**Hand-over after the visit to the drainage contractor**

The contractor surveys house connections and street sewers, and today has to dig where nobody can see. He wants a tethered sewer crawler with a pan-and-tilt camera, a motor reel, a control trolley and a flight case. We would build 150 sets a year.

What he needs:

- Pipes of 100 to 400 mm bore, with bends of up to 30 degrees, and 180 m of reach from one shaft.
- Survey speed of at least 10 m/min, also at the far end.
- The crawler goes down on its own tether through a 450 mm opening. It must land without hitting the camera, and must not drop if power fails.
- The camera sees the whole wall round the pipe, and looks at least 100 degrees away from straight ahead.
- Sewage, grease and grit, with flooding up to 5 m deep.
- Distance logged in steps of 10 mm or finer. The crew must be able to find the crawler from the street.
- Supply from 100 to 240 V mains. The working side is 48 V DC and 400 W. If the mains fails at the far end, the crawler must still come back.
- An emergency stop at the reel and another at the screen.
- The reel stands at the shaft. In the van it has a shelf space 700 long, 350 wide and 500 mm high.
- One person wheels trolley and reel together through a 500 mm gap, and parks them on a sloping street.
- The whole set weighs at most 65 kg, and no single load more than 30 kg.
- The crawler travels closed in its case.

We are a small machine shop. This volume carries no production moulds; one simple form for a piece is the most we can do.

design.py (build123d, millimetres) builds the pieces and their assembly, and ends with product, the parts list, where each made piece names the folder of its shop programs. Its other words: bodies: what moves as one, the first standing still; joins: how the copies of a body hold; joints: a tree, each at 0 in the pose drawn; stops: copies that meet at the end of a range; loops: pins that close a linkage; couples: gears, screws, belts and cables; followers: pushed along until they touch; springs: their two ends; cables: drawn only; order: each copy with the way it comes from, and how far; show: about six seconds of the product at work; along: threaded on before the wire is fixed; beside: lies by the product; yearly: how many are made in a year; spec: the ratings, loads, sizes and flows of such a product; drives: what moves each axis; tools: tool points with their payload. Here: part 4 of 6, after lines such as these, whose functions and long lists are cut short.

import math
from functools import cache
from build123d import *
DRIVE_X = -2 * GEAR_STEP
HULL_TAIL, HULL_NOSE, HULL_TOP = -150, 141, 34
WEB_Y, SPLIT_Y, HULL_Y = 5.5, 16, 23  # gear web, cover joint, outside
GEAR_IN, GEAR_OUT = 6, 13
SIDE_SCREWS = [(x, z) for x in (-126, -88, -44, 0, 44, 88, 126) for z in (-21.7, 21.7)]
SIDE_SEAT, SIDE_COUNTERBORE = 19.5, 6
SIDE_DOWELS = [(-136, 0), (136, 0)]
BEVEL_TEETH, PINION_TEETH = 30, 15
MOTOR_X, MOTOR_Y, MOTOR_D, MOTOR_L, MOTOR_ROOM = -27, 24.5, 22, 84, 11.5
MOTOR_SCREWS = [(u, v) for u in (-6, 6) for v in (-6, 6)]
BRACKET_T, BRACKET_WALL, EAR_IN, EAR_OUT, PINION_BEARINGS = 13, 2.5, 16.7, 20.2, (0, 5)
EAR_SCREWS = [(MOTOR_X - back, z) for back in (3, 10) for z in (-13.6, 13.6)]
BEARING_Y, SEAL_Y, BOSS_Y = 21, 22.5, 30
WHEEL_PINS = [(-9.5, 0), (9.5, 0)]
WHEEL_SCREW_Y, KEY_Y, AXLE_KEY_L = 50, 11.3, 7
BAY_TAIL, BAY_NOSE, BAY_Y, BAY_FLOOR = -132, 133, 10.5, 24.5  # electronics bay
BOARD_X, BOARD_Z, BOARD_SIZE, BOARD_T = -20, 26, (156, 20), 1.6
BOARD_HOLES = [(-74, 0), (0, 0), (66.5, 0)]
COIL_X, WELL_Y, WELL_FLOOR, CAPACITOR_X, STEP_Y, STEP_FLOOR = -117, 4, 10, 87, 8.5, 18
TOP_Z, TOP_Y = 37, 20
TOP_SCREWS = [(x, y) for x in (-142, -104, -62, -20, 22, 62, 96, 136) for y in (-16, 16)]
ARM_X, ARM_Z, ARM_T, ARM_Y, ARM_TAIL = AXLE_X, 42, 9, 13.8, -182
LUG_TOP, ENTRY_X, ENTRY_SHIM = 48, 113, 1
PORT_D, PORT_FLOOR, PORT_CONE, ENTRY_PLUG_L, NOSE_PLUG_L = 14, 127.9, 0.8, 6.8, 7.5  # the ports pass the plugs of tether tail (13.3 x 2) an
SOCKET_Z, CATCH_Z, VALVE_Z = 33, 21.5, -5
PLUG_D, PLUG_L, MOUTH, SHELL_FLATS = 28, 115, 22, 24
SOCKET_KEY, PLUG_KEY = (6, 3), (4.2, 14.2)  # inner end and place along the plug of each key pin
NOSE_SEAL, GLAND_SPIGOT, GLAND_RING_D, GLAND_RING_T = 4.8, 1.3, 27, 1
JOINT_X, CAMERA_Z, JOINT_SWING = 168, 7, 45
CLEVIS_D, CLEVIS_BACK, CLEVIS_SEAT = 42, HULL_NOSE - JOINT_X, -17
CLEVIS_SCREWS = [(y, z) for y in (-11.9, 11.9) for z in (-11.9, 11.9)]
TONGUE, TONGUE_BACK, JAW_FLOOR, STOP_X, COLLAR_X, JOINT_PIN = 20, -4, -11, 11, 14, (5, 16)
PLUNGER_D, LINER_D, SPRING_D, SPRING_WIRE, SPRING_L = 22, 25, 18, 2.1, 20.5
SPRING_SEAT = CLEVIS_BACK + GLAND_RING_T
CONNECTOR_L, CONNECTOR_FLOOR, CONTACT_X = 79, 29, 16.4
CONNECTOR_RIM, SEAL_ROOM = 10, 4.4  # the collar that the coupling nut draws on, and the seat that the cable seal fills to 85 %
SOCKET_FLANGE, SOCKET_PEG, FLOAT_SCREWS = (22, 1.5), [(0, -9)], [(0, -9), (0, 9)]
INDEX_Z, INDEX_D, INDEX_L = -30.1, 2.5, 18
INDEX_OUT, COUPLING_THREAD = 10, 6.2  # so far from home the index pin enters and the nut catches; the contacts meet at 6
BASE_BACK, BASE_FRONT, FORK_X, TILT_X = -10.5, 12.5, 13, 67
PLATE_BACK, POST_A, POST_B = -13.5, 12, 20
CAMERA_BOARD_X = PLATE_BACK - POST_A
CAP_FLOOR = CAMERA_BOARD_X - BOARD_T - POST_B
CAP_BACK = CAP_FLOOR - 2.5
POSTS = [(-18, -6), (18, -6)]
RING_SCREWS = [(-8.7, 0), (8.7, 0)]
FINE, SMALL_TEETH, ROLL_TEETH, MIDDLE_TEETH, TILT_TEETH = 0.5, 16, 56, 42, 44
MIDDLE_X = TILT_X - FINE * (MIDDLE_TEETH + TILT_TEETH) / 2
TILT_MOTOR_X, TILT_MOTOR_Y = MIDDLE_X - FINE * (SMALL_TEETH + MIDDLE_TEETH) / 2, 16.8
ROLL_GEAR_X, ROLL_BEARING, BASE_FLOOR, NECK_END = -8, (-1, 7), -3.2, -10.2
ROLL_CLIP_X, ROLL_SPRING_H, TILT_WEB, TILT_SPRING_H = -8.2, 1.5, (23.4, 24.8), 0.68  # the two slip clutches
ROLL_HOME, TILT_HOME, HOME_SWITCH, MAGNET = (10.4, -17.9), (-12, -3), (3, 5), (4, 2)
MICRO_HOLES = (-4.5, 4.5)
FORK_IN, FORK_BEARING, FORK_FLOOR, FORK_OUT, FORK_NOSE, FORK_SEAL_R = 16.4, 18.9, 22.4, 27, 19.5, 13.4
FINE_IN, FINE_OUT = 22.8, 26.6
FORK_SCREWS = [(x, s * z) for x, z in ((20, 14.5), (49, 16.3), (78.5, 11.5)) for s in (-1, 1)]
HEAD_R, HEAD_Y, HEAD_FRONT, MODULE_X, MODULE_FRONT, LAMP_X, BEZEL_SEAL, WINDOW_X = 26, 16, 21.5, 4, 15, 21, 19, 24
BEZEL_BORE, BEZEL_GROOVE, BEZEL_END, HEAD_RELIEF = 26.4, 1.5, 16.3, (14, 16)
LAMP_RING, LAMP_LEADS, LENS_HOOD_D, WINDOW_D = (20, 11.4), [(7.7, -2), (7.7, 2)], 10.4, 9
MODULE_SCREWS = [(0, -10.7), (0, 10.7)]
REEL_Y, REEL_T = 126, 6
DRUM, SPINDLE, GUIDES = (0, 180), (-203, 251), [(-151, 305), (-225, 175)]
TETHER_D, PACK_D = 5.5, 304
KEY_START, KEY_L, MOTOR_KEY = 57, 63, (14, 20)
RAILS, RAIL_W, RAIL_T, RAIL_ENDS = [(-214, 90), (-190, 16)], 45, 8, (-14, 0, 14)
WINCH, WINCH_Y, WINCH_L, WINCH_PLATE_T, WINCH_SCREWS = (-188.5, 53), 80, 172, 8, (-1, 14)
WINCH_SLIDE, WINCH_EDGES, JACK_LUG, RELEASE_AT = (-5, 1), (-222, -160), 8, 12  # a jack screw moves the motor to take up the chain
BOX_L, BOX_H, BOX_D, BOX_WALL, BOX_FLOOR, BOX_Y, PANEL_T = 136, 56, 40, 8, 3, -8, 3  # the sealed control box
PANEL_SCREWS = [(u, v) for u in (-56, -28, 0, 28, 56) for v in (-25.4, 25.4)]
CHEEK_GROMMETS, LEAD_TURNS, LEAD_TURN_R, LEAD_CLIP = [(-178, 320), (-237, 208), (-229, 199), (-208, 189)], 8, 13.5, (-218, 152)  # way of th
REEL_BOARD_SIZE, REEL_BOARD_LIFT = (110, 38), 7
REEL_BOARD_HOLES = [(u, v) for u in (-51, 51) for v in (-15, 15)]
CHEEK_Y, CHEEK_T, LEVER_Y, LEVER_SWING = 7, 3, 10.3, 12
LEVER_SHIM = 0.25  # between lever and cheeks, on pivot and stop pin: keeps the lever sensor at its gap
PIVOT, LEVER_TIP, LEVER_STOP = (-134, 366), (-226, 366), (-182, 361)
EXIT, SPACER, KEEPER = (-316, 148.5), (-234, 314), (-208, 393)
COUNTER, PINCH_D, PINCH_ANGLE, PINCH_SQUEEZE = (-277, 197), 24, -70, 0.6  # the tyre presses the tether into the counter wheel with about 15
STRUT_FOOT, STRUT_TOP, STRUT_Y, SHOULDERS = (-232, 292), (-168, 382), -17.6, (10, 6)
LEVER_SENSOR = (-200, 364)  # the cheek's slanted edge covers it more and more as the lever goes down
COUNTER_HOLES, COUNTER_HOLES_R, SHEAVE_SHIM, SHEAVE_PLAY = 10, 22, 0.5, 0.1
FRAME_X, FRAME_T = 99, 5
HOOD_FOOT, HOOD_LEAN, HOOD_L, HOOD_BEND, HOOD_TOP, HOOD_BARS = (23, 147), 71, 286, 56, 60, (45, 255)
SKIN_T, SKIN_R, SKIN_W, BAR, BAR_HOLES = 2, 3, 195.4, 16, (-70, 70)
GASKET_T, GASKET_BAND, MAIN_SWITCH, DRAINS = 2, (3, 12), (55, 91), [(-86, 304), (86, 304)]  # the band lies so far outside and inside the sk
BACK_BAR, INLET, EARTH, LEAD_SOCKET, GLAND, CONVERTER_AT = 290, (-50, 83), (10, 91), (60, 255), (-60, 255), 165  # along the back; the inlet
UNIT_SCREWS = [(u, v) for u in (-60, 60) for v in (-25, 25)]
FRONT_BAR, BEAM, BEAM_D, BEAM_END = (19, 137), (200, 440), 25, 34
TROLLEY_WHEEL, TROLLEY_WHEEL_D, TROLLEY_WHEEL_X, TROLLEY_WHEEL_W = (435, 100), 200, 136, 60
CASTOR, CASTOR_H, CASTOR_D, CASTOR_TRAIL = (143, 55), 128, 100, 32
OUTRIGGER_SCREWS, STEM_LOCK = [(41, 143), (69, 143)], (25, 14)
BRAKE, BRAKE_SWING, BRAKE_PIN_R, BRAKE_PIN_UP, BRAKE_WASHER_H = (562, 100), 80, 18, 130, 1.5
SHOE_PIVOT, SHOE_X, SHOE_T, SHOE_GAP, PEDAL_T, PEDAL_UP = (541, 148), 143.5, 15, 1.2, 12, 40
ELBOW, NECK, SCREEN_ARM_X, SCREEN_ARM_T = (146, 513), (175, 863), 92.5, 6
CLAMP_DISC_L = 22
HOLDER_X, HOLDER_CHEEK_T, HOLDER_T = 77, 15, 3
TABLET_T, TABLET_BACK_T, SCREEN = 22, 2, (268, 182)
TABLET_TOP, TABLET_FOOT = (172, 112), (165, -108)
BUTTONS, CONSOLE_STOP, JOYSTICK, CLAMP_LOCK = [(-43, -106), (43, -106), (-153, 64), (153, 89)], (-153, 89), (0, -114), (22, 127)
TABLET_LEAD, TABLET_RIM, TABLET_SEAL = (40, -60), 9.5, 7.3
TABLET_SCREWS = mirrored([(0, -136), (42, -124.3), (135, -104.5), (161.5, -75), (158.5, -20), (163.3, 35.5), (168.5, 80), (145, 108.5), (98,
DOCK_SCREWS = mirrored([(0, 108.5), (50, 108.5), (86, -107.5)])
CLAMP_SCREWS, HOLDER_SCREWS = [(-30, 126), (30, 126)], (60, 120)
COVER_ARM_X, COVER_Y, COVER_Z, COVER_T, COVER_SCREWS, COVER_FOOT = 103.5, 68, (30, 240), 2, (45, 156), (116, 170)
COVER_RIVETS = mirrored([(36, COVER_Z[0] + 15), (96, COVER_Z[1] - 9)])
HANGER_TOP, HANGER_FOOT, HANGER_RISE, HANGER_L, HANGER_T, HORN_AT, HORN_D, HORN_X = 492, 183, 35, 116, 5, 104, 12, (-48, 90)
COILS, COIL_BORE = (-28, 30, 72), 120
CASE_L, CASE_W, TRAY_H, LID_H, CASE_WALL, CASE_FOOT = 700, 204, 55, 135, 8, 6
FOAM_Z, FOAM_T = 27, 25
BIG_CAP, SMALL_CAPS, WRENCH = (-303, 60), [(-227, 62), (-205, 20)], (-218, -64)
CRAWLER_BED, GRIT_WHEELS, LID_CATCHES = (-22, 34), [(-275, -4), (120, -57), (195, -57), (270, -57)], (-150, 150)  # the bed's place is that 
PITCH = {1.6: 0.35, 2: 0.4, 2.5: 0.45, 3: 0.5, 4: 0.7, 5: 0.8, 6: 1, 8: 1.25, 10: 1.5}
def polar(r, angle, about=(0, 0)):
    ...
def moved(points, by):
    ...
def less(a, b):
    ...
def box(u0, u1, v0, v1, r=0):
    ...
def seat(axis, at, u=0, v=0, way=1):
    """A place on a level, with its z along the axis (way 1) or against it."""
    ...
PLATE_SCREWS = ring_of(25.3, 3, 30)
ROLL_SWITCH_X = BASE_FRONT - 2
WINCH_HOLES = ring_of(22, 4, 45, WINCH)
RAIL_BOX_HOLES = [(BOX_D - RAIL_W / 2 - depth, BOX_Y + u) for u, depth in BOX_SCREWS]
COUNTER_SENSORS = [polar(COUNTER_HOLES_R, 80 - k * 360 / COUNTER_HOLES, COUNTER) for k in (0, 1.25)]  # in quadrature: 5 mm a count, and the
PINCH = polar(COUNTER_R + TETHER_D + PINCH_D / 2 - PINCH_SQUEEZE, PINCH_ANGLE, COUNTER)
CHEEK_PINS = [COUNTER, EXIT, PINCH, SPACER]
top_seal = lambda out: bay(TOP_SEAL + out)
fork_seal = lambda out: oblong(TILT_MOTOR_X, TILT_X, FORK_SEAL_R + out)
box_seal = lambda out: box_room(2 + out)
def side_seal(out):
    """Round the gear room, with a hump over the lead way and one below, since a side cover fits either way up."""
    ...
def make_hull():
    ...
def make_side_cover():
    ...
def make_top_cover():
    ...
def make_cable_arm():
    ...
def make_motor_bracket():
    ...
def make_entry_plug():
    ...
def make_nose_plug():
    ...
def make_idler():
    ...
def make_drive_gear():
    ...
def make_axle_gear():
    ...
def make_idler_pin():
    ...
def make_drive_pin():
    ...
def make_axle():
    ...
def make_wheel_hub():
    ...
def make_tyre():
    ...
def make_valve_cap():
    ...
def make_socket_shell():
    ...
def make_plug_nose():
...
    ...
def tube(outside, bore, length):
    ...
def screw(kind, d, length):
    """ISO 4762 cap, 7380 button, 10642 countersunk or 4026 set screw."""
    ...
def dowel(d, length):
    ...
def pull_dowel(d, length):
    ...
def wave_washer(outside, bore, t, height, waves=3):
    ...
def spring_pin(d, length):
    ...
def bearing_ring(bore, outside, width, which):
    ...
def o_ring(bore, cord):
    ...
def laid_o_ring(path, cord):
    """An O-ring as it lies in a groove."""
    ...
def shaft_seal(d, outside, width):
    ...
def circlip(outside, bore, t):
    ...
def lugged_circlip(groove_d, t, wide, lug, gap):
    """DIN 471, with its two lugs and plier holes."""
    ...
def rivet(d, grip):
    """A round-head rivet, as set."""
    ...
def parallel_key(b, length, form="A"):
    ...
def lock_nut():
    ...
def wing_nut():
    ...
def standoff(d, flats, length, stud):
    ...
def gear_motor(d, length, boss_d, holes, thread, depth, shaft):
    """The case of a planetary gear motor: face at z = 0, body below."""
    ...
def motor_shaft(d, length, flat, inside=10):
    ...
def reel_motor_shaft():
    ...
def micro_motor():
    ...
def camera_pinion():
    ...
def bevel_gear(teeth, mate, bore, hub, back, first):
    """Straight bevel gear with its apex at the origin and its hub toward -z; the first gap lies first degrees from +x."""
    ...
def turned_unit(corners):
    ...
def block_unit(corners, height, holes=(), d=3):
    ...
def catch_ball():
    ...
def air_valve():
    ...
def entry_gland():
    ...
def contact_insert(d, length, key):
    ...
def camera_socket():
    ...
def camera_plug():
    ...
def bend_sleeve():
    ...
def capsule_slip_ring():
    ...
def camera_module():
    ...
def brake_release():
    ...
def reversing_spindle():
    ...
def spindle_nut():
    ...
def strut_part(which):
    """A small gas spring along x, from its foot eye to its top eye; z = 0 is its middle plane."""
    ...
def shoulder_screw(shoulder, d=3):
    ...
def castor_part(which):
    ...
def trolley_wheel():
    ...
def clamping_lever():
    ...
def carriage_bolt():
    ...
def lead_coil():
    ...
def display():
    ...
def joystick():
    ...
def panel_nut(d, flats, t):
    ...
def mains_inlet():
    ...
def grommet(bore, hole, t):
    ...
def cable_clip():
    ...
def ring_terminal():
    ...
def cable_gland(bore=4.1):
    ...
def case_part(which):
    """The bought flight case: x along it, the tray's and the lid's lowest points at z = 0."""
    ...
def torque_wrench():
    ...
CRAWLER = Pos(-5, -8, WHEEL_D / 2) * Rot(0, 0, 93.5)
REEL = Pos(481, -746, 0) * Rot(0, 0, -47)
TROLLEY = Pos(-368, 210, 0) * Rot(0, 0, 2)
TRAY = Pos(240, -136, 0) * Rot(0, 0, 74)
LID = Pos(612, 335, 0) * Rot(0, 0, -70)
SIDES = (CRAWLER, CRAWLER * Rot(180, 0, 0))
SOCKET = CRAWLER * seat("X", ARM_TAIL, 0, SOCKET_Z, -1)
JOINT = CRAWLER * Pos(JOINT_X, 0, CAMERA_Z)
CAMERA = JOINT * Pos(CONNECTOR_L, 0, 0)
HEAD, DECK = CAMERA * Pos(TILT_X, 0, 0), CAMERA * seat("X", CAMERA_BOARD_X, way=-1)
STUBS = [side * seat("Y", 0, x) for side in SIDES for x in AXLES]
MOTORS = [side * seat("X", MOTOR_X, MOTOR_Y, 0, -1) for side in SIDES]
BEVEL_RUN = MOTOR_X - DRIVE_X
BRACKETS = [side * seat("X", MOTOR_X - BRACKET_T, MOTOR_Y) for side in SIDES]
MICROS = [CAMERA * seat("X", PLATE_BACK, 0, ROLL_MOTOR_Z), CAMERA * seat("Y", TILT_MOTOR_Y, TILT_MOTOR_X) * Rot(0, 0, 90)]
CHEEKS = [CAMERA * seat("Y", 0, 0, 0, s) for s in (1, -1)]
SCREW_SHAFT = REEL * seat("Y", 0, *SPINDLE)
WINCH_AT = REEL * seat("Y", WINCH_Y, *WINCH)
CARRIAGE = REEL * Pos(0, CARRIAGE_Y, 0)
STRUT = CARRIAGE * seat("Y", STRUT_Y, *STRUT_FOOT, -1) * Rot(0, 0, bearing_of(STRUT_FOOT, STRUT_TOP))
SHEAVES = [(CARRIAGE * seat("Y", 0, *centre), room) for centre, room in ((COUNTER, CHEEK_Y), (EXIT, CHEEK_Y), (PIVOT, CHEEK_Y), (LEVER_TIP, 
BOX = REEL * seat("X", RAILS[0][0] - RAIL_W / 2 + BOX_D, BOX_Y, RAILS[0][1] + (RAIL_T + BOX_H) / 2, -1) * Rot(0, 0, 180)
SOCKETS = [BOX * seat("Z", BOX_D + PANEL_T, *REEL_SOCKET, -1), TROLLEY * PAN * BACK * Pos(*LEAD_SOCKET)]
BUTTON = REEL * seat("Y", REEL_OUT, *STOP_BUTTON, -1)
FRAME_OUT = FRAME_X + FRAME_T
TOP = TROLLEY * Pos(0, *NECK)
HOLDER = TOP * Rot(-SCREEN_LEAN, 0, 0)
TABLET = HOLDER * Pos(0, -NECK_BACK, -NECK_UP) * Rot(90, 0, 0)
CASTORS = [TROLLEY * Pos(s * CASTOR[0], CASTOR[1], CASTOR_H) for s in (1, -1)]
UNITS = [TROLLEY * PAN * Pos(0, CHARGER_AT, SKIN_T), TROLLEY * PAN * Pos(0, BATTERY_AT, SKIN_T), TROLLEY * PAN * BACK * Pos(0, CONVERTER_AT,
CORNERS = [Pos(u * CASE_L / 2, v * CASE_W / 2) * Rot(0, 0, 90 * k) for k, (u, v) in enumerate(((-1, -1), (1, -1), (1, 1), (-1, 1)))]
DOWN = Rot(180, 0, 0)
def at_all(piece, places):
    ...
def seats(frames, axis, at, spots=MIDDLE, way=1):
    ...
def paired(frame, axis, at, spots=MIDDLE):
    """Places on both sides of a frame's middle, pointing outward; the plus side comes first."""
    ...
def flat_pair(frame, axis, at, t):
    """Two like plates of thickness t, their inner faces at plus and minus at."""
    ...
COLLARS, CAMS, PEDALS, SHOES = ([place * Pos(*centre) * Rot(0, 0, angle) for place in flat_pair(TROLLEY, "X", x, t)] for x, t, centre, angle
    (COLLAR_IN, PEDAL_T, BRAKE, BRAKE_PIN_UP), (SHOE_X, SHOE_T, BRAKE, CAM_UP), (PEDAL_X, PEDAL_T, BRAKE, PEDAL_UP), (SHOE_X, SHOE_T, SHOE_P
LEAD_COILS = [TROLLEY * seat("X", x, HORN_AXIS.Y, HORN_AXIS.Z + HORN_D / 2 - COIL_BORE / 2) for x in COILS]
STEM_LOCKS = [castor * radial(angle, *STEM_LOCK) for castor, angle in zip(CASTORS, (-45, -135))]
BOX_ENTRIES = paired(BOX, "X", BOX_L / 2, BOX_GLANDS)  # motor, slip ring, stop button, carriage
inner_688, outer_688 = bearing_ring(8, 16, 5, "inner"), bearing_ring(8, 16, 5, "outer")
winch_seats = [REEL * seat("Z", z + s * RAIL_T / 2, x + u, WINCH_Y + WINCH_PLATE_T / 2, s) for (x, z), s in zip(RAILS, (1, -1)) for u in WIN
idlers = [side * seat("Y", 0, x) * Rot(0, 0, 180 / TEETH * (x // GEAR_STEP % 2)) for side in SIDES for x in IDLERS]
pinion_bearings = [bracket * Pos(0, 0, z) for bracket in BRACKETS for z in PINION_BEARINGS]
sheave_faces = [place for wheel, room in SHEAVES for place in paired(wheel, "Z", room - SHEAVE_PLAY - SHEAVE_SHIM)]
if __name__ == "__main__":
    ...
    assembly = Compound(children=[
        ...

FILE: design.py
        REEL * seat("Y", WINCH_Y + WINCH_PLATE_T, way=-1) * make_winch_plate(),  # Winch plate-1
        *at_all(tube(12, 4.3, 1.6), winch_seats),  # Winch washer
        *at_all(screw("cap", 4, 16), seats(winch_seats, "Z", 1.6)),  # Winch plate screw
        REEL * seat("X", RAILS[1][0] - RAIL_W / 2 - 20, WINCH_Y + WINCH_PLATE_T / 2, RAILS[1][1], -1) * screw("set", 4, 20),  # Jack screw-1
        REEL * seat("X", WINCH_EDGES[0], WINCH_Y + WINCH_PLATE_T / 2, RAILS[1][1], -1) * panel_nut(4, 7, 3.2),  # Jack nut-1

        WINCH_AT * gear_motor(57, WINCH_L, 32, moved(WINCH_HOLES, less((0, 0), WINCH)), 4, 8, 12),  # Reel motor-1
        WINCH_AT * reel_motor_shaft(),  # Reel motor shaft-1
        WINCH_AT * Pos(0, 0, RELEASE_AT - WINCH_L) * brake_release(),  # Brake release-1
        WINCH_AT * Pos(3.5, 0, MOTOR_KEY[0] + MOTOR_KEY[1] / 2) * parallel_key(4, MOTOR_KEY[1]),  # Motor key-1
        *at_all(screw("sunk", 4, 14), seats(REEL, "Y", WINCH_Y + WINCH_PLATE_T, WINCH_HOLES)),  # Reel motor screw
        SCREW_SHAFT * reversing_spindle(),  # Spindle-1
        CARRIAGE * seat("Y", 0, *SPINDLE) * spindle_nut(),  # Spindle nut-1
        *at_all(make_cheek(), flat_pair(CARRIAGE, "Y", CHEEK_Y, CHEEK_T)),  # Cheek
        *at_all(make_guide_bush(), seats(CARRIAGE, "Y", 0, GUIDES)),  # Guide bush
        *at_all(make_cheek_pin(), seats(CARRIAGE, "Y", 0, CHEEK_PINS)),  # Cheek pin
        *at_all(screw("button", 3, 8), paired(CARRIAGE, "Y", CHEEK_Y + CHEEK_T, CHEEK_PINS)),  # Cheek screw
        SHEAVES[1][0] * make_exit_roller(),  # Exit roller-1
        *at_all(make_counter_wheel(), [SHEAVES[0][0], SHEAVES[2][0]]),  # Counter wheel
        CARRIAGE * seat("Y", 0, *PINCH) * turned_unit([(5.53, -6), (PINCH_D / 2, -6, 1), (PINCH_D / 2, 6, 1), (5.53, 6)]),  # Pinch roller-1
        CARRIAGE * seat("Y", SHEAVE_PLAY - CHEEK_Y, *PINCH) * turned_unit([(4, 0), (7, 0), (7, 0.8), (5.5, 0.8), (5.5, 13), (7, 13), (7, 13.8), (4, 13.8)]),  # Pinch roller sleeve-1
        *at_all(make_lever_plate(), flat_pair(CARRIAGE, "Y", LEVER_Y, CHEEK_T)),  # Lever plate
        *at_all(make_lever_pin(), seats(CARRIAGE, "Y", 0, [PIVOT, LEVER_STOP, LEVER_TIP])),  # Lever pin
        *at_all(tube(14, 8.1, LEVER_SHIM), paired(CARRIAGE, "Y", LEVER_Y - LEVER_SHIM, [PIVOT, LEVER_STOP])),  # Lever shim
        *at_all(screw("button", 3, 8), paired(CARRIAGE, "Y", LEVER_Y + CHEEK_T, [PIVOT, LEVER_STOP, LEVER_TIP])),  # Lever screw
        SHEAVES[3][0] * make_tip_roller(),  # Tip roller-1
        *at_all(outer_688, seats(sheave_faces, "Z", -5)),  # Sheave bearing outer
        *at_all(inner_688, seats(sheave_faces, "Z", -5)),  # Sheave bearing inner
        *at_all(tube(10.5, 8.1, SHEAVE_SHIM), sheave_faces),  # Sheave shim
        *at_all(make_sheave_spacer(), [wheel for wheel, _ in SHEAVES[:3]]),  # Sheave spacer
        SHEAVES[3][0] * make_tip_spacer(),  # Tip spacer-1
        CARRIAGE * seat("Y", -13, *KEEPER) * spring_pin(2.5, 26),  # Keeper pin-1
        *at_all(tube(4, 0, 22), seats(CARRIAGE, "Y", CHEEK_Y + 0.2, COUNTER_SENSORS)),  # Sensor
        CARRIAGE * seat("Y", LEVER_Y + 0.2, *LEVER_SENSOR) * tube(4, 0, 22),  # Lever sensor-1
        *at_all(panel_nut(4, 7, 2), [*seats(CARRIAGE, "Y", CHEEK_Y + CHEEK_T, COUNTER_SENSORS), CARRIAGE * seat("Y", LEVER_Y + CHEEK_T, *LEVER_SENSOR)]),  # Sensor nut
        STRUT * strut_part("case"),  # Gas spring case-1
        STRUT * strut_part("rod"),  # Gas spring rod-1
        CARRIAGE * seat("Y", -CHEEK_Y - CHEEK_T, *STRUT_FOOT, -1) * shoulder_screw(SHOULDERS[0]),  # Foot stud-1
        CARRIAGE * seat("Y", -LEVER_Y - CHEEK_T, *STRUT_TOP, -1) * shoulder_screw(SHOULDERS[1]),  # Top stud-1
        *at_all(grommet(3, 7, CHEEK_T), seats(CARRIAGE, "Y", CHEEK_Y, CHEEK_GROMMETS)),  # Cheek grommet
        REEL * seat("Y", REEL_Y, *LEAD_CLIP, -1) * cable_clip(),  # Lead clip-1
        REEL * seat("Y", REEL_Y - 2, *LEAD_CLIP, -1) * screw("button", 3, 8),  # Clip screw-1
        BOX * make_control_box(),  # Control box-1
        *at_all(screw("button", 3, 12), seats(REEL * Pos(RAILS[0][0], 0, RAILS[0][1]), "Z", -RAIL_T / 2, RAIL_BOX_HOLES, -1)),  # Box screw
        BOX_ENTRIES[0] * cable_gland(6.1),  # Motor gland-1
        BOX * Pos(0, 0, BOX_D - 0.6) * laid_o_ring(box_seal, 1.5),  # Box O-ring-1
        BOX * Pos(0, 0, REEL_BOARD_LIFT) * make_reel_board(),  # Reel board-1
        *at_all(screw("button", 3, 5), seats(BOX, "Z", REEL_BOARD_LIFT + BOARD_T, REEL_BOARD_HOLES)),  # Reel board screw
        BOX * Pos(0, 0, BOX_D) * make_reel_panel(),  # Reel panel-1
        BOX * Pos(0, 0, BOX_D - 3.5) * block_unit(box(10, 40, -17, 3, 1), 3.5),  # Brake resistor-1
        *at_all(screw("button", 3, 8), seats(BOX, "Z", BOX_D + PANEL_T, PANEL_SCREWS)),  # Panel screw
        BUTTON * turned_unit([(0, -25), (15, -25, 5), (15, -15), (8, -13), (8, -7), (14, -7), (14, 0), (11, 0), (11, 12), (10, 12), (10, 34), (0, 34)]),  # Emergency stop-1
        BUTTON * Pos(0, 0, REEL_T) * panel_nut(22, 26, 4),  # Stop nut-1
        *at_all(turned_unit([(6, -3), (12.5, -3, -0.5), (12.5, 0), (10, 0), (10, 14), (0, 14), (0, 8), (6, 8)]), SOCKETS),  # Lead socket
        *at_all(panel_nut(20, 24, 3), [place * Pos(0, 0, t) for place, t in zip(SOCKETS, (PANEL_T, SKIN_T))]),  # Socket nut
        *at_all(turned_unit([(0, -46), (4.5, -46), (6, -34), (9, -30), (9, -3, -1), (6, -3), (6, 7), (0, 7)]), SOCKETS),  # Lead plug

        CRAWLER * make_hull(),  # Hull-1
        *at_all(outer_688, [stub * Pos(0, 0, WEB_Y - 5) for stub in STUBS]),  # Hull bearing outer
        *at_all(inner_688, [stub * Pos(0, 0, WEB_Y - 5) for stub in STUBS]),  # Hull bearing inner
        *at_all(make_idler(), idlers),  # Idler
        *at_all(make_idler_pin(), idlers),  # Idler pin
        *at_all(make_drive_gear(), seats(SIDES, "Y", 0, [(DRIVE_X, 0)])),  # Drive gear
        *at_all(make_drive_pin(), seats(SIDES, "Y", 0, [(DRIVE_X, 0)])),  # Drive pin
        *at_all(bevel_gear(BEVEL_TEETH, PINION_TEETH, 14, 26, MOTOR_Y - GEAR_OUT, 0), seats(SIDES, "Y", MOTOR_Y, [(DRIVE_X, 0)])),  # Bevel wheel
        *at_all(bevel_gear(PINION_TEETH, BEVEL_TEETH, 5.04, 10.01, BEVEL_RUN - 3, 0), [motor * Pos(0, 0, BEVEL_RUN) for motor in MOTORS]),  # Bevel pinion
        *at_all(bearing_ring(10, 19, 5, "outer"), pinion_bearings),  # Pinion bearing outer
        *at_all(bearing_ring(10, 19, 5, "inner"), pinion_bearings),  # Pinion bearing inner
        *at_all(gear_motor(MOTOR_D, MOTOR_L, 9.98, MOTOR_SCREWS, 2, 4, 5), MOTORS),  # Wheel motor
        *at_all(motor_shaft(5, 14.5, 2), MOTORS),  # Wheel motor shaft
        *at_all(make_motor_bracket(), BRACKETS),  # Motor bracket
        *at_all(screw("sunk", 2, 6), seats(MOTORS, "Z", BRACKET_WALL, MOTOR_SCREWS)),  # Motor screw
        *at_all(screw("cap", 2, 8), seats(SIDES, "Y", EAR_IN, EAR_SCREWS, -1)),  # Bracket screw
        *at_all(make_side_cover(), SIDES),  # Side cover
        *at_all(laid_o_ring(side_seal, 1.5), seats(SIDES, "Y", SPLIT_Y - 0.6)),  # Side O-ring
        *at_all(dowel(3, 8), seats(SIDES, "Y", 11, SIDE_DOWELS)),  # Side dowel
        *at_all(screw("cap", 3, 8), seats(SIDES, "Y", SIDE_SEAT, SIDE_SCREWS)),  # Side screw
        *at_all(bearing_ring(10, 19, 5, "outer"), seats(STUBS, "Z", SPLIT_Y)),  # Axle bearing outer
        *at_all(bearing_ring(10, 19, 5, "inner"), seats(STUBS, "Z", SPLIT_Y)),  # Axle bearing inner
        *at_all(shaft_seal(12, 22, 7), seats(STUBS, "Z", SEAL_Y + 7, way=-1)),  # Axle seal
        *at_all(make_axle(), STUBS),  # Axle
        *at_all(tube(12.8, 10.1, 1), seats(STUBS, "Z", SPLIT_Y - 1)),  # Axle shim
        *at_all(parallel_key(3, AXLE_KEY_L, "B"), [stub * Pos(3.2, 0, KEY_Y) for stub in STUBS]),  # Axle key
        *at_all(make_axle_gear(), STUBS),  # Axle gear
        *at_all(circlip(13.6, 9.6, 1), seats(STUBS, "Z", 6.55)),  # Axle circlip
        *at_all(dowel(3, 8), seats(STUBS, "Z", BOSS_Y + 0.7, WHEEL_PINS)),  # Wheel pin
        *at_all(make_wheel_hub(), STUBS),  # Wheel hub
        *at_all(make_tyre(), STUBS),  # Tyre
        *at_all(screw("sunk", 6, 20), seats(STUBS, "Z", WHEEL_SCREW_Y)),  # Wheel screw
        CRAWLER * Pos(BOARD_X, 0, BOARD_Z) * make_crawler_board(),  # Crawler board-1
        *at_all(screw("cap", 2, 6), seats(CRAWLER, "Z", BOARD_Z + BOARD_T, moved(BOARD_HOLES, (BOARD_X, 0)))),  # Crawler board screw
        CRAWLER * Pos(COIL_X, 0, BAY_FLOOR) * block_unit(box(-12, 12, -5, 5, 2), 8),  # Locating coil-1
        CRAWLER * Pos(CAPACITOR_X, 0, STEP_FLOOR) * tube(10, 0, 12.5),  # Bulk capacitor-1
        CRAWLER * Pos(0, 0, HULL_TOP - 0.6) * laid_o_ring(top_seal, 1.5),  # Top O-ring-1
        CRAWLER * make_top_cover(),  # Top cover-1
        *at_all(screw("sunk", 3, 8), seats(CRAWLER, "Z", TOP_Z, TOP_SCREWS)),  # Top screw
        CRAWLER * seat("Z", TOP_Z, ENTRY_X, 0, -1) * make_entry_plug(),  # Entry plug-1
        CRAWLER * seat("Z", HULL_TOP, ENTRY_X, 0, -1) * tube(20, PORT_D + 0.1, ENTRY_SHIM),  # Entry shim-1
        CRAWLER * seat("Z", HULL_TOP - ENTRY_SHIM, ENTRY_X, 0, -1) * circlip(17.6, 13.4, 1),  # Entry circlip-1
        CRAWLER * seat("Z", TOP_Z - ENTRY_PLUG_L, ENTRY_X, 0, -1) * entry_gland(),  # Entry gland-1
        CRAWLER * seat("X", HULL_NOSE, 0, CAMERA_Z, -1) * make_nose_plug(),  # Nose plug-1
        *at_all(o_ring(12, 1), [CRAWLER * seat("Z", TOP_Z - 1.9, ENTRY_X), CRAWLER * seat("X", HULL_NOSE - 1.9, 0, CAMERA_Z)]),  # Port O-ring
        *at_all(tube(8.8, 3, 3), [CRAWLER * seat("X", HULL_NOSE - NOSE_SEAL, 0, CAMERA_Z), CRAWLER * seat("X", ARM_TAIL + 13, 0, SOCKET_Z), JOINT * seat("X", CONTACT_X - SEAL_ROOM)]),  # Cable seal
        CRAWLER * seat("X", HULL_TAIL, 0, VALVE_Z, -1) * tube(12, 8.2, 1),  # Valve ring-1
        CRAWLER * seat("X", HULL_TAIL - 1, 0, VALVE_Z, -1) * air_valve(),  # Air valve-1
        CRAWLER * seat("X", HULL_TAIL - 4, 0, VALVE_Z, -1) * make_valve_cap(),  # Valve cap-1
        CRAWLER * seat("X", HULL_TAIL, 0, CATCH_Z) * turned_unit([(2.52, 0), (3.04, 0), (3.04, 7, -0.4), (0, 7), (0, 5.2), (2.52, 5.2)]),  # Catch body-1
        CRAWLER * Pos(HULL_TAIL + 1.3, 0, CATCH_Z) * catch_ball(),  # Catch ball-1
        CRAWLER * make_cable_arm(),  # Cable arm-1
        *at_all(dowel(5, 14), paired(CRAWLER, "Y", TOP_Y - 14, [(ARM_X, ARM_Z)])),  # Arm pin
        SOCKET * make_socket_shell(),  # Socket shell-1
        SOCKET * contact_insert(13.92, 6, SOCKET_KEY),  # Socket insert-1
        *at_all(dowel(3, 6), [SOCKET * radial(0, *key) for key in (SOCKET_KEY, PLUG_KEY)]),  # Key pin
        SOCKET * Pos(0, 0, -8) * tube(11.2, 3, 6),  # Socket seal-1
        SOCKET * make_plug_nose(),  # Plug nose-1
        SOCKET * Pos(0, 0, 8.45) * o_ring(12, 1),  # Plug O-ring-1
        SOCKET * Pos(0, 0, 6) * contact_insert(9.92, 10, PLUG_KEY),  # Plug insert-1
        SOCKET * Pos(0, 0, MOUTH + 9) * tube(11, TETHER_D, 8),  # Plug seal-1
        SOCKET * make_plug_nut(),  # Plug nut-1
        SOCKET * make_plug_sleeve(),  # Plug sleeve-1
        SOCKET * Pos(0, 0, PLUG_L) * bend_sleeve(),  # Bend sleeve-1
        JOINT * make_clevis(),  # Clevis-1
        *at_all(screw("cap", 3, 16), seats(JOINT, "X", CLEVIS_SEAT, CLEVIS_SCREWS)),  # Clevis screw
        JOINT * seat("X", CLEVIS_BACK) * make_gland_ring(),  # Gland ring-1
        JOINT * seat("X", SPRING_SEAT) * tube(LINER_D + 0.06, PLUNGER_D + 0.04, JAW_FLOOR - SPRING_SEAT),  # Plunger liner-1
        JOINT * seat("X", SPRING_SEAT) * make_centring_spring(),  # Centring spring-1
        JOINT * seat("X", 0) * make_plunger(),  # Plunger-1
        *at_all(pull_dowel(*JOINT_PIN), paired(JOINT, "Z", CLEVIS_D / 2 - JOINT_PIN[1])),  # Joint pin
        JOINT * make_connector(),  # Connector-1
        JOINT * seat("X", STOP_X) * make_stop_ring(),  # Stop ring-1
        JOINT * seat("X", CONTACT_X) * camera_socket(),  # Camera socket-1
        CAMERA * seat("X", INDEX_OUT - INDEX_L, 0, INDEX_Z) * dowel(INDEX_D, INDEX_L),  # Index pin-1
        CAMERA * seat("X", 0) * make_coupling_nut(),  # Coupling nut-1
        CAMERA * make_camera_base(),  # Camera base-1
        CAMERA * seat("X", -2.2) * o_ring(52, 2),  # Camera O-ring-1
        CAMERA * seat("X", BASE_FRONT, way=-1) * shaft_seal(22, 30, 4),  # Camera seal-1
        CAMERA * seat("X", ROLL_BEARING[0]) * bearing_ring(20, 36, 8, "outer"),  # Roll bearing outer-1
        CAMERA * seat("X", ROLL_BEARING[0]) * bearing_ring(20, 36, 8, "inner"),  # Roll bearing inner-1
        CAMERA * seat("X", ROLL_BEARING[0] - 1.05) * circlip(37.4, 33, 1),  # Snap ring-1
        CAMERA * seat("X", 0) * make_roll_gear(),  # Roll gear-1
        CAMERA * seat("X", ROLL_CLIP_X) * wave_washer(24.6, 20.4, 0.4, ROLL_SPRING_H + 0.1, 4),  # Roll clutch spring-1
        CAMERA * seat("X", ROLL_CLIP_X - 1.2) * lugged_circlip(19, 1.2, 2.6, 4, 3.6),  # Roll circlip-1
        *at_all(tube(HOME_SWITCH[0], 0, HOME_SWITCH[1]), [CAMERA * seat("X", ROLL_SWITCH_X, *ROLL_HOME, -1), HEAD * seat("Y", -FORK_FLOOR, *TILT_HOME)]),  # Home switch
        *at_all(tube(MAGNET[0], 0, MAGNET[1]), [CAMERA * seat("X", FORK_X, *ROLL_HOME), HEAD * seat("Y", -HEAD_Y, *TILT_HOME)]),  # Home magnet
        CAMERA * seat("X", PLATE_BACK) * make_motor_plate(),  # Motor plate-1
        *at_all(screw("sunk", 2, 6), seats(CAMERA, "X", PLATE_BACK, PLATE_SCREWS, -1)),  # Plate screw
        *at_all(micro_motor(), MICROS),  # Camera motor
        *at_all(motor_shaft(3, 10, 1, 3), MICROS),  # Camera motor shaft
        *at_all(camera_pinion(), [micro * Pos(0, 0, z) for micro, z in zip(MICROS, (ROLL_GEAR_X + 0.1 - PLATE_BACK, FINE_IN - TILT_MOTOR_Y))]),  # Camera pinion
        *at_all(screw("cap", 1.6, 5), [micro * Pos(u, 0, z) for micro, z in zip(MICROS, (BASE_BACK - PLATE_BACK, FORK_FLOOR - 2.5 - TILT_MOTOR_Y)) for u in MICRO_HOLES]),  # Camera motor screw
        CAMERA * seat("X", PLATE_BACK) * capsule_slip_ring(),  # Camera slip ring stator-1
        CAMERA * seat("X", PLATE_BACK + 8.1) * tube(7, 0, 14),  # Camera slip ring rotor-1
        CAMERA * seat("X", 5) * tube(14.4, 6.8, 3),  # Rotor bush-1
        *at_all(screw("cap", 2, 4), seats(CAMERA, "X", PLATE_BACK - 1.5, RING_SCREWS, -1)),  # Slip ring screw
        *at_all(standoff(2.5, 4.5, POST_A, 3), seats(CAMERA, "X", PLATE_BACK, POSTS, -1)),  # Short post
        DECK * make_camera_board(),  # Camera board-1
        *at_all(standoff(2.5, 4.5, POST_B, 6), seats(CAMERA, "X", CAMERA_BOARD_X - BOARD_T, POSTS, -1)),  # Long post
        CAMERA * make_camera_cap(),  # Camera cap-1
        CAMERA * seat("X", CAP_FLOOR) * camera_plug(),  # Camera plug-1
        *at_all(shoulder_screw(1.55, 2), seats(CAMERA, "X", CAP_FLOOR, FLOAT_SCREWS)),  # Float screw
        *at_all(screw("sunk", 2.5, 6), seats(CAMERA, "X", CAP_BACK, POSTS, -1)),  # Cap screw
        CAMERA * make_fork(),  # Fork-1
        *at_all(make_fork_cover(), seats(CHEEKS, "Z", FORK_OUT)),  # Fork cover
        *at_all(laid_o_ring(fork_seal, 1), seats(CHEEKS, "Z", FORK_OUT - 0.4)),  # Fork O-ring
        *at_all(screw("sunk", 2, 6), seats(CHEEKS, "Z", FORK_OUT + 2, FORK_SCREWS)),  # Fork screw
        *at_all(make_backing_ring(), paired(HEAD, "Y", FORK_BEARING)),  # Backing ring
        *at_all(bearing_ring(8, 12, 2.5, "outer"), paired(HEAD, "Y", FORK_FLOOR - 2.5)),  # Tilt bearing outer
        *at_all(bearing_ring(8, 12, 2.5, "inner"), paired(HEAD, "Y", FORK_FLOOR - 2.5)),  # Tilt bearing inner
        *at_all(o_ring(8, 1.5), paired(HEAD, "Y", FORK_BEARING - 0.9)),  # Tilt O-ring
        CAMERA * seat("Y", FORK_FLOOR - 3.8, MIDDLE_X) * dowel(3, 8),  # Tilt idler pin-1
        CAMERA * seat("Y", 0, MIDDLE_X) * make_tilt_idler(),  # Tilt idler-1
        HEAD * seat("Y", 0) * Rot(0, 0, 180 / TILT_TEETH) * make_tilt_gear(),  # Tilt gear-1
        HEAD * seat("Y", 0) * make_tilt_shaft(),  # Tilt shaft-1
        HEAD * seat("Y", TILT_WEB[1]) * turned_unit([(6, -0.1), (6, 0.4), (3.1, TILT_SPRING_H), (3.1, TILT_SPRING_H - 0.5)]),  # Tilt clutch spring-1
        HEAD * seat("Y", TILT_WEB[1] + TILT_SPRING_H) * circlip(8.9, 5.7, 0.7),  # Tilt circlip-1
        HEAD * seat("Y", 0, way=-1) * make_trunnion(),  # Trunnion-1
        HEAD * make_head(),  # Head-1
        HEAD * seat("X", MODULE_X) * camera_module(),  # Camera module-1
        HEAD * seat("X", MODULE_X + 6) * tube(8, 0, 12),  # Lens-1
        *at_all(screw("cap", 1.6, 5), seats(HEAD, "X", MODULE_X + 2, MODULE_SCREWS)),  # Module screw
        HEAD * seat("X", 0) * make_lamp_carrier(),  # Lamp carrier-1
        HEAD * seat("X", LAMP_X) * make_lamp_board(),  # Lamp board-1
        HEAD * seat("X", 0) * make_bezel(),  # Bezel-1
        HEAD * seat("X", BEZEL_SEAL + BEZEL_GROOVE / 2) * o_ring(24.5, 1),  # Bezel O-ring-1
        HEAD * seat("X", WINDOW_X) * tube(22, LENS_HOOD_D + 0.1, 2),  # Lamp window-1
        HEAD * seat("X", 0) * make_lens_hood(),  # Lens hood-1
        HEAD * seat("X", WINDOW_X) * tube(WINDOW_D, 0, 2),  # Window-1

        *at_all(make_side_frame(), flat_pair(TROLLEY, "X", FRAME_X, FRAME_T)),  # Side frame
        *at_all(make_side_gasket(), flat_pair(TROLLEY, "X", FRAME_X - GASKET_T, GASKET_T)),  # Side gasket
        *at_all(make_square_bar(), [TROLLEY * bar for bar in BARS]),  # Square bar
        TROLLEY * seat("X", 0, *FRONT_BAR) * make_front_bar(),  # Front bar-1
        *at_all(screw("button", 5, 16), paired(TROLLEY, "X", FRAME_OUT, [*BAR_ENDS, FRONT_BAR])),  # Frame screw
        TROLLEY * HOOD * make_hood(),  # Hood-1
        *at_all(screw("sunk", 3, 10), seats(TROLLEY * HOOD, "Z", 0, [(x, v) for x in BAR_HOLES for v in HOOD_BARS], -1)),  # Hood screw
        TROLLEY * HOOD * make_front_glass(),  # Front glass-1
        *at_all(block_unit(box(-SKIN_W / 2, SKIN_W / 2, -5, 5), 7), [TROLLEY * HOOD * place for place in HOOD_STRIPS]),  # Hood strip
        TROLLEY * PAN * make_pan(),  # Pan-1
        *at_all(screw("button", 3, 10), seats([TROLLEY * bar for bar in BARS[2:]], "Z", -BAR / 2 - SKIN_T, [(x, 0) for x in BAR_HOLES], -1)),  # Pan screw
        UNITS[0] * block_unit(box(-68, 68, -43.5, 43.5, 1), 40, UNIT_SCREWS),  # Mains supply-1
        UNITS[1] * block_unit(box(-75, 75, -36, 36, 6), 48, UNIT_SCREWS),  # Battery-1
        UNITS[2] * block_unit(box(-70, 70, -35, 35, 2), 22, UNIT_SCREWS),  # Power unit-1
        *at_all(screw("button", 3, 6), seats(UNITS, "Z", -SKIN_T, UNIT_SCREWS, -1)),  # Unit screw
        TROLLEY * PAN * BACK * Pos(*INLET) * mains_inlet(),  # Mains inlet-1
        TROLLEY * PAN * BACK * Pos(*INLET, SKIN_T) * panel_nut(27, 32, 5),  # Inlet nut-1
        TROLLEY * PAN * BACK * Pos(*MAIN_SWITCH) * turned_unit([(0, -7), (9, -7, 3), (9, -3), (12.5, -3, -0.5), (12.5, 0), (10, 0), (10, 24), (0, 24)]),  # Main switch-1
        TROLLEY * PAN * BACK * Pos(*MAIN_SWITCH, SKIN_T) * panel_nut(20, 24, 3),  # Switch nut-1
        TROLLEY * PAN * BACK * seat("Z", 0, *EARTH, -1) * screw("button", 4, 12),  # Earth screw-1
        TROLLEY * PAN * BACK * Pos(*EARTH, SKIN_T) * tube(8, 4.3, 0.5),  # Toothed washer-1
        *at_all(panel_nut(4, 7, 3.2), [TROLLEY * PAN * BACK * Pos(*EARTH, SKIN_T + z) for z in (0.5, 4.5)]),  # Earth nut
        TROLLEY * PAN * BACK * Pos(*EARTH, SKIN_T + 3.7) * Rot(0, 0, 180) * ring_terminal(),  # Earth terminal-1
        *at_all(cable_gland(), [TROLLEY * PAN * BACK * seat("Z", 0, *GLAND, -1), *BOX_ENTRIES[1:]]),  # Gland
        TROLLEY * PAN * BACK * Pos(*GLAND, SKIN_T) * panel_nut(12, 15, 2.8),  # Gland nut-1
        TROLLEY * seat("X", 0, *BEAM) * make_beam(),  # Beam-1
        *at_all(make_beam_end(), paired(TROLLEY, "X", FRAME_OUT, [BEAM])),  # Beam end
        *at_all(screw("cap", 8, 45), paired(TROLLEY, "X", FRAME_OUT + BEAM_END - 9, [BEAM])),  # Beam screw
        *at_all(make_outrigger(), [TROLLEY, TROLLEY * Pos(0, 2 * CASTOR[1]) * Rot(0, 0, 180)]),  # Outrigger
        *at_all(screw("button", 6, 16), [TROLLEY * seat("X", s * FRAME_X, *p, -s) for s in (1, -1) for p in OUTRIGGER_SCREWS]),  # Outrigger screw
        *at_all(castor_part("stem"), CASTORS),  # Castor stem
        *at_all(screw("set", 8, 20), STEM_LOCKS),  # Stem screw

        *at_all(castor_part("fork"), CASTORS),  # Castor fork
        *at_all(castor_part("wheel"), CASTORS),  # Castor wheel
        TROLLEY * seat("X", 0, *TROLLEY_WHEEL) * make_trolley_axle(),  # Trolley axle-1
        *at_all(make_wheel_spacer(), paired(TROLLEY, "X", FRAME_OUT, [TROLLEY_WHEEL])),  # Wheel spacer
        *at_all(trolley_wheel(), paired(TROLLEY, "X", TROLLEY_WHEEL_X, [TROLLEY_WHEEL])),  # Trolley wheel
        *at_all(tube(24, 8.4, 2), paired(TROLLEY, "X", TROLLEY_WHEEL_X + TROLLEY_WHEEL_W + 0.3, [TROLLEY_WHEEL])),  # Axle washer
        *at_all(screw("button", 8, 16), paired(TROLLEY, "X", TROLLEY_WHEEL_X + TROLLEY_WHEEL_W + 2.3, [TROLLEY_WHEEL])),  # Axle screw
        TROLLEY * seat("X", 0, *BRAKE) * make_brake_shaft(),  # Brake shaft-1
        *at_all(make_brake_pedal(), PEDALS),  # Brake pedal
        *at_all(make_brake_shoe(), SHOES),  # Brake shoe
        *at_all(make_brake_cam(), CAMS),  # Brake cam
        *at_all(make_brake_collar(), COLLARS),  # Brake collar
        TROLLEY * seat("X", 0, *SHOE_PIVOT) * make_shoe_rod(),  # Shoe rod-1
        *at_all(make_shoe_spacer(), paired(TROLLEY, "X", FRAME_OUT, [SHOE_PIVOT])),  # Shoe spacer
        *at_all(spring_pin(4, 24), [place * radial(a, -12, t / 2) for places, t, a in ((COLLARS, PEDAL_T, 90), (CAMS, SHOE_T, 90), (PEDALS, PEDAL_T, 90), (SHOES, SHOE_T, 0)) for place in places]),  # Cross pin
        *at_all(dowel(5, 16), paired(TROLLEY, "X", FRAME_OUT - 16.5, [polar(BRAKE_PIN_R, BRAKE_PIN_UP, BRAKE)])),  # Brake pin
        *at_all(wave_washer(24, 13, 0.3, BRAKE_WASHER_H + 0.2), paired(TROLLEY, "X", FRAME_X - BRAKE_WASHER_H - 0.2, [BRAKE])),  # Brake washer
        *at_all(make_screen_arm(), flat_pair(TROLLEY, "X", SCREEN_ARM_X, SCREEN_ARM_T)),  # Screen arm
        *at_all(tube(44, 8.4, 0.5), paired(TROLLEY, "X", FRAME_X - 0.5, [ELBOW])),  # Friction washer
        *at_all(dowel(5, 10), paired(TROLLEY, "X", SCREEN_ARM_X + 0.5, [ELBOW_PIN])),  # Elbow pin
        TROLLEY * seat("X", -FRAME_OUT, *ELBOW, -1) * make_clamp_disc(),  # Clamp disc-1
        TROLLEY * seat("X", -FRAME_OUT - CLAMP_DISC_L - 1.6, *ELBOW, -1) * Rot(0, 0, 108) * clamping_lever(),  # Clamping lever-1
        TROLLEY * seat("X", -SCREEN_ARM_X, *ELBOW) * carriage_bolt(),  # Carriage bolt-1
        TROLLEY * seat("X", FRAME_OUT, *ELBOW) * screw("button", 8, 25),  # Elbow bolt-1
        *at_all(tube(16, 8.4, 1.6), [TROLLEY * seat("X", x, *ELBOW) for x in (SCREEN_ARM_X - 1.6, -FRAME_OUT - CLAMP_DISC_L - 1.6)] + paired(TOP, "X", COVER_ARM_X + SCREEN_ARM_T)),  # Pivot washer
        *at_all(lock_nut(), [TROLLEY * seat("X", SCREEN_ARM_X - 1.6, *ELBOW, -1), TOP * seat("X", COVER_ARM_X + SCREEN_ARM_T + 1.6)]),  # Lock nut
        TOP * seat("X", -COVER_ARM_X - SCREEN_ARM_T - 1.6, way=-1) * wing_nut(),  # Wing nut-1
        TOP * seat("X", 0) * make_pivot_bar(),  # Pivot bar-1
        *at_all(dowel(5, 30), paired(TROLLEY, "X", COVER_ARM_X + SCREEN_ARM_T - 30.5, [NECK_PIN])),  # Neck pin
        *at_all(make_friction_disc(), paired(TOP, "X", SCREEN_ARM_X + SCREEN_ARM_T)),  # Friction disc
        TROLLEY * seat("X", SCREEN_ARM_X, *INDEX_PIN) * turned_unit([(2.52, 0), (5, 0), (5, 6), (6.5, 6), (6.5, 11), (4.5, 11), (4.5, 22), (2.52, 22)]),  # Index plunger body-1
        TROLLEY * seat("X", SCREEN_ARM_X, *INDEX_PIN) * turned_unit([(0, -5), (2.5, -5, -0.5), (2.5, 22), (5, 22), (5, 28), (9, 31), (9, 36, 2), (0, 36)]),  # Index plunger pin-1
        *at_all(make_holder_cheek(), flat_pair(HOLDER, "X", HOLDER_X, HOLDER_CHEEK_T)),  # Holder cheek
        TABLET * Pos(0, 0, -HOLDER_BACK) * make_holder(),  # Holder-1
        *at_all(screw("sunk", 4, 12), seats(TABLET, "Z", HOLDER_T - HOLDER_BACK, [(s * (HOLDER_X + HOLDER_CHEEK_T / 2), v) for s in (-1, 1) for v in HOLDER_SCREWS])),  # Holder screw
        TABLET * make_top_clamp(),  # Top clamp-1
        TABLET * Pos(*CLAMP_LOCK, 4) * turned_unit([(0, -11), (5.03, -11, -0.5), (5.03, 0), (7, 0), (7, 1.5, -0.5), (4.5, 1.5), (4.5, 5, 1), (0, 5)]),  # Clamp lock-1
        *at_all(screw("button", 4, 12), seats(TABLET, "Z", -HOLDER_BACK, CLAMP_SCREWS, -1)),  # Clamp screw
        TABLET * make_tablet_shell(),  # Tablet shell-1
        TABLET * Pos(0, 0, 0.6 - TABLET_T) * laid_o_ring(tablet_seal, 1.5),  # Tablet O-ring-1
        TABLET * display(),  # Display-1
        *at_all(turned_unit([(0, -15), (6, -15), (6, 0), (10, 0), (9.5, 3), (7, 3), (6, 5), (0, 5)]), seats(TABLET, "Z", 0, BUTTONS)),  # Button
        TABLET * Pos(*CONSOLE_STOP) * turned_unit([(0, -17), (6, -17), (6, 0), (10, 0), (10, 1.5), (7, 1.5), (7, 4), (14, 4), (14, 8.5, 3), (0, 8.5)]),  # Console stop-1
        TABLET * Pos(*JOYSTICK) * joystick(),  # Joystick-1
        *at_all(panel_nut(12, 14, 2.5), seats(TABLET, "Z", -5.5, [*BUTTONS, CONSOLE_STOP, JOYSTICK])),  # Button nut
        TABLET * Pos(0, 0, -TABLET_T - TABLET_BACK_T) * make_tablet_back(),  # Tablet back-1
        TABLET * Pos(*TABLET_LEAD, -TABLET_T - TABLET_BACK_T) * turned_unit([(2, -1.5), (5.5, -1.5, 0.7), (5.5, 0), (4.3, 0), (4.3, 2), (5, 2), (4.1, 3.2), (2, 3.2)]),  # Grommet-1
        *at_all(screw("button", 3, 8), seats(TABLET, "Z", -TABLET_T - TABLET_BACK_T, TABLET_SCREWS, -1)),  # Tablet screw
        *at_all(screw("button", 3, 12), seats(TABLET, "Z", -HOLDER_BACK, DOCK_SCREWS, -1)),  # Dock screw
        *at_all(make_bumper(), [TABLET * Pos(s * u, v, -20) * Rot(0, 0, 90 * k) for k, (s, (u, v)) in enumerate(((1, TABLET_TOP), (-1, TABLET_TOP), (-1, TABLET_FOOT), (1, TABLET_FOOT)))]),  # Bumper
        *at_all(make_cover_arm(), flat_pair(TOP, "X", COVER_ARM_X, SCREEN_ARM_T)),  # Cover arm
        TOP * seat("Y", COVER_Y + COVER_T, way=-1) * make_cover(),  # Cover-1
        *at_all(screw("button", 3, 8), seats(TOP, "Y", COVER_Y, [(s * (COVER_ARM_X + SCREEN_ARM_T / 2), z) for s in (-1, 1) for z in COVER_SCREWS], -1)),  # Cover screw
        *at_all(rivet(4, COVER_T), seats(TOP, "Y", COVER_Y, COVER_RIVETS, -1)),  # Cover rivet
        *at_all(turned_unit([(0, -3), (6, -3, 1.5), (6, 0), (0, 0)]), seats(TOP, "Y", COVER_Y, [(s * COVER_FOOT[0], COVER_FOOT[1]) for s in (-1, 1)])),  # Cover foot
        TROLLEY * seat("X", 0, *BEAM) * make_hanger_clamp(),  # Hanger clamp-1
        TROLLEY * seat("X", 0, *BEAM) * radial(0, BEAM_D / 2 + 6, 0) * screw("set", 6, 6),  # Hanger set screw-1
        TROLLEY * Pos(0, HANGER_FOOT, HANGER_TOP) * make_hanger(),  # Hanger-1
        TROLLEY * Pos(0, BEAM[0], HANGER_TOP + HANGER_T) * screw("button", 6, 16),  # Hanger screw-1
        TROLLEY * HORN * Pos(0, 0, -HORN_D / 2) * make_horn(),  # Horn-1
        TROLLEY * HORN * Pos(0, 0, HANGER_T) * screw("button", 5, 16),  # Horn screw-1
        *at_all(lead_coil(), LEAD_COILS),  # Spare lead
        LEAD_COILS[0] * seat("Z", -15.8, *polar(COIL_BORE / 2 + 15, 150), -1) * turned_unit([(0, 0), (3, 0), (4.5, 12), (9, 14), (9, 30, -1), (0, 30)]),  # Spare plug-1

        TRAY * case_part("tray"),  # Case tray-1
        TRAY * case_part("lining"),  # Case lining-1
        *at_all(case_part("catch"), [TRAY * Rot(0, 0, a) * seat("Y", -CASE_W / 2, x, 31, -1) for a in (0, 180) for x in LID_CATCHES]),  # Lid catch
        *at_all(case_part("hook"), [LID * Rot(0, 0, a) * seat("Y", -CASE_W / 2, x, 11, -1) for a in (0, 180) for x in LID_CATCHES]),  # Lid hook
        *at_all(case_part("corner"), [base * corner for base in (TRAY * Pos(0, 0, CASE_FOOT), LID * Pos(0, 0, LID_H) * DOWN) for corner in CORNERS]),  # Case corner
        TRAY * Pos(0, 15, FOAM_Z + FOAM_T) * case_part("strap"),  # Case strap-1
        TRAY * Pos(0, 0, FOAM_Z + FOAM_T) * case_part("side strap"),  # Side strap-1
        LID * case_part("edging"),  # Lid edging-1
        LID * case_part("panels"),  # Lid panels-1
        *at_all(case_part("handle plate"), [LID * Rot(0, 0, a) * Pos(-125, 0, LID_H - 1.5) for a in (0, 180)]),  # Handle plate
        *at_all(case_part("strap plate"), [LID * Rot(0, 0, a) * seat("Y", 1.5 - CASE_W / 2, 268, 84, -1) for a in (0, 180)]),  # Strap plate
        LID * Pos(0, 0, LID_H + 1) * case_part("handle"),  # Lid handle-1
        TRAY * Pos(0, 0, FOAM_Z) * make_foam_insert(),  # Foam insert-1
        TRAY * Pos(*BIG_CAP, FOAM_Z) * make_camera_guard(),  # Camera guard-1
        TRAY * Pos(*BIG_CAP, FOAM_Z + 5) * o_ring(54.5, 1.5),  # Guard O-ring-1
        *at_all(make_socket_guard(), seats(TRAY, "Z", FOAM_Z, SMALL_CAPS)),  # Socket guard
        *at_all(make_grit_wheel(), seats(TRAY, "Z", FOAM_Z, GRIT_WHEELS)),  # Grit wheel
        TRAY * Pos(*WRENCH, FOAM_Z + 11) * torque_wrench(),  # Torque wrench-1
    ])


# ---- The product

def spot(frame, *point):
    return [round(v, 3) for v in (frame * Pos(*point)).position]


def heading(frame, *way):
    return [round(v, 6) for v in ((frame * Pos(*way)).position - frame.position).normalized()]


def copies(name, first, last=None):
    return [f"{name}-{k}" for k in (range(first, last + 1) if last else range(1, first + 1))]


def ones(names):
    return [f"{name}-1" for name in names.split(", ")]


def thread(d, pitch, a, b, male=False, axis="Z", at=(0, 0)):
    return {"male": male, "d": d, "pitch": pitch, "from": spot(seat(axis, a, *at), 0, 0, 0), "to": spot(seat(axis, b, *at), 0, 0, 0)}


def cross_thread(d, a, b, z):
    return [thread(d, PITCH[d], a, b, axis="X", at=(0, z))]


def made(names, material, finish, **more):
    return {name: {"folder": name.lower().replace(" ", "_"), "material": material, "finish": finish, **more} for name in names.split(", ")}


def standard(names, size, finish="stainless steel"):
    return {name: {"bought": size, "finish": finish} for name in names.split(", ")}


def unit(name, sold_as, material, finish, grams, **more):
    return {name: {"bought": sold_as, "material": material, "finish": finish, "grams": grams, **more}}


def rings(name, sold_as, grams=None):
    more = lambda share: {"material": "steel", "finish": "steel", "grams": round(grams * share, 1)} if grams else {}
    return {f"{name} outer": {"bought": sold_as, **more(0.7)}, f"{name} inner": {"bought": sold_as, **more(0.3)}}


def hinge(name, on, frame, at, axis, swing=None, **more):
    return {"name": name, "type": "hinge", "on": on, "moves": name, "at": spot(frame, *at), "axis": heading(frame, *axis), **({"range": list(swing)} if swing else {}), **more}


def slide(name, on, frame, at, axis, travel, **more):
    return {**hinge(name, on, frame, at, axis, travel, **more), "type": "slide"}


def put(names, frame=Pos(), way=(0, 0, 1), travel=30, **more):
    return {"put": ones(names) if isinstance(names, str) and names[0] != "@" else [names] if isinstance(names, str) else names, "from": heading(frame, *way), "travel": travel, **more}


def group(name, *steps):
    return {"group": name, "steps": list(steps)}


def start(*names):
    return {"put": list(names)}


def cable(d, finish, *runs):
    """Each run is a body, a frame and points (x, y, z) or (x, y, z, direction) in it."""
    through = [[body, spot(frame, *p[:3]), *([heading(frame, *p[3])] if len(p) > 3 else [])] for body, frame, *points in runs for p in points]
    for k, point in enumerate(through):
        if len(point) == 2:
            here = Vector(point[1])
            point.append([round(v, 6) for v in ((here - Vector(through[k - 1][1])).normalized() + (Vector(through[k + 1][1]) - here).normalized()).normalized()])
    return {"d": d, "finish": finish, "through": through}


PX, NX, PY, NY, PZ, NZ = (1, 0, 0), (-1, 0, 0), (0, 1, 0), (0, -1, 0), (0, 0, 1), (0, 0, -1)
ALU, SHEET_ALU, STAINLESS, BRASS, GEAR_STEEL, POM = "aluminium 6061-T6", "aluminium 5052-H32", "stainless steel 303", "brass C360", "case-hardening steel 16MnCr5", "acetal (POM)"
WETTED = "stainless steel 316"  # for what lies in sewage
SILVER, DARK, BLACK, PURPLE, LEAD = "#b9beb6 anodised aluminium", "#17151a anodised aluminium", "#17151a paint", "#b070c0 rubber", "black rubber"
WHEEL_MOTOR = "brushless planetary gear motor 22 mm, 24 V 30 W, 109:1, 105 rpm, 1.46 N m, Hall sensors"
REEL_MOTOR = "brushless planetary gear motor 57 mm, 48 V 100 W, 25:1, 120 rpm, 6.4 N m, Hall sensors, spring-applied brake 0.5 N m 48 V 6 W with hand release, IP65"
TRACK_ROLLER, PINCH_ROLLER = "sealed stud-type track roller KR 19, 19 x 11, M8", "rubber-tyred pressure roller 24 x 12, 70 Shore A, on sealed ball bearings, bore 8"
CAMERA_MOTOR = "micro metal gear motor N20, 6 V, 15 rpm, 0.08 N m, with encoder"
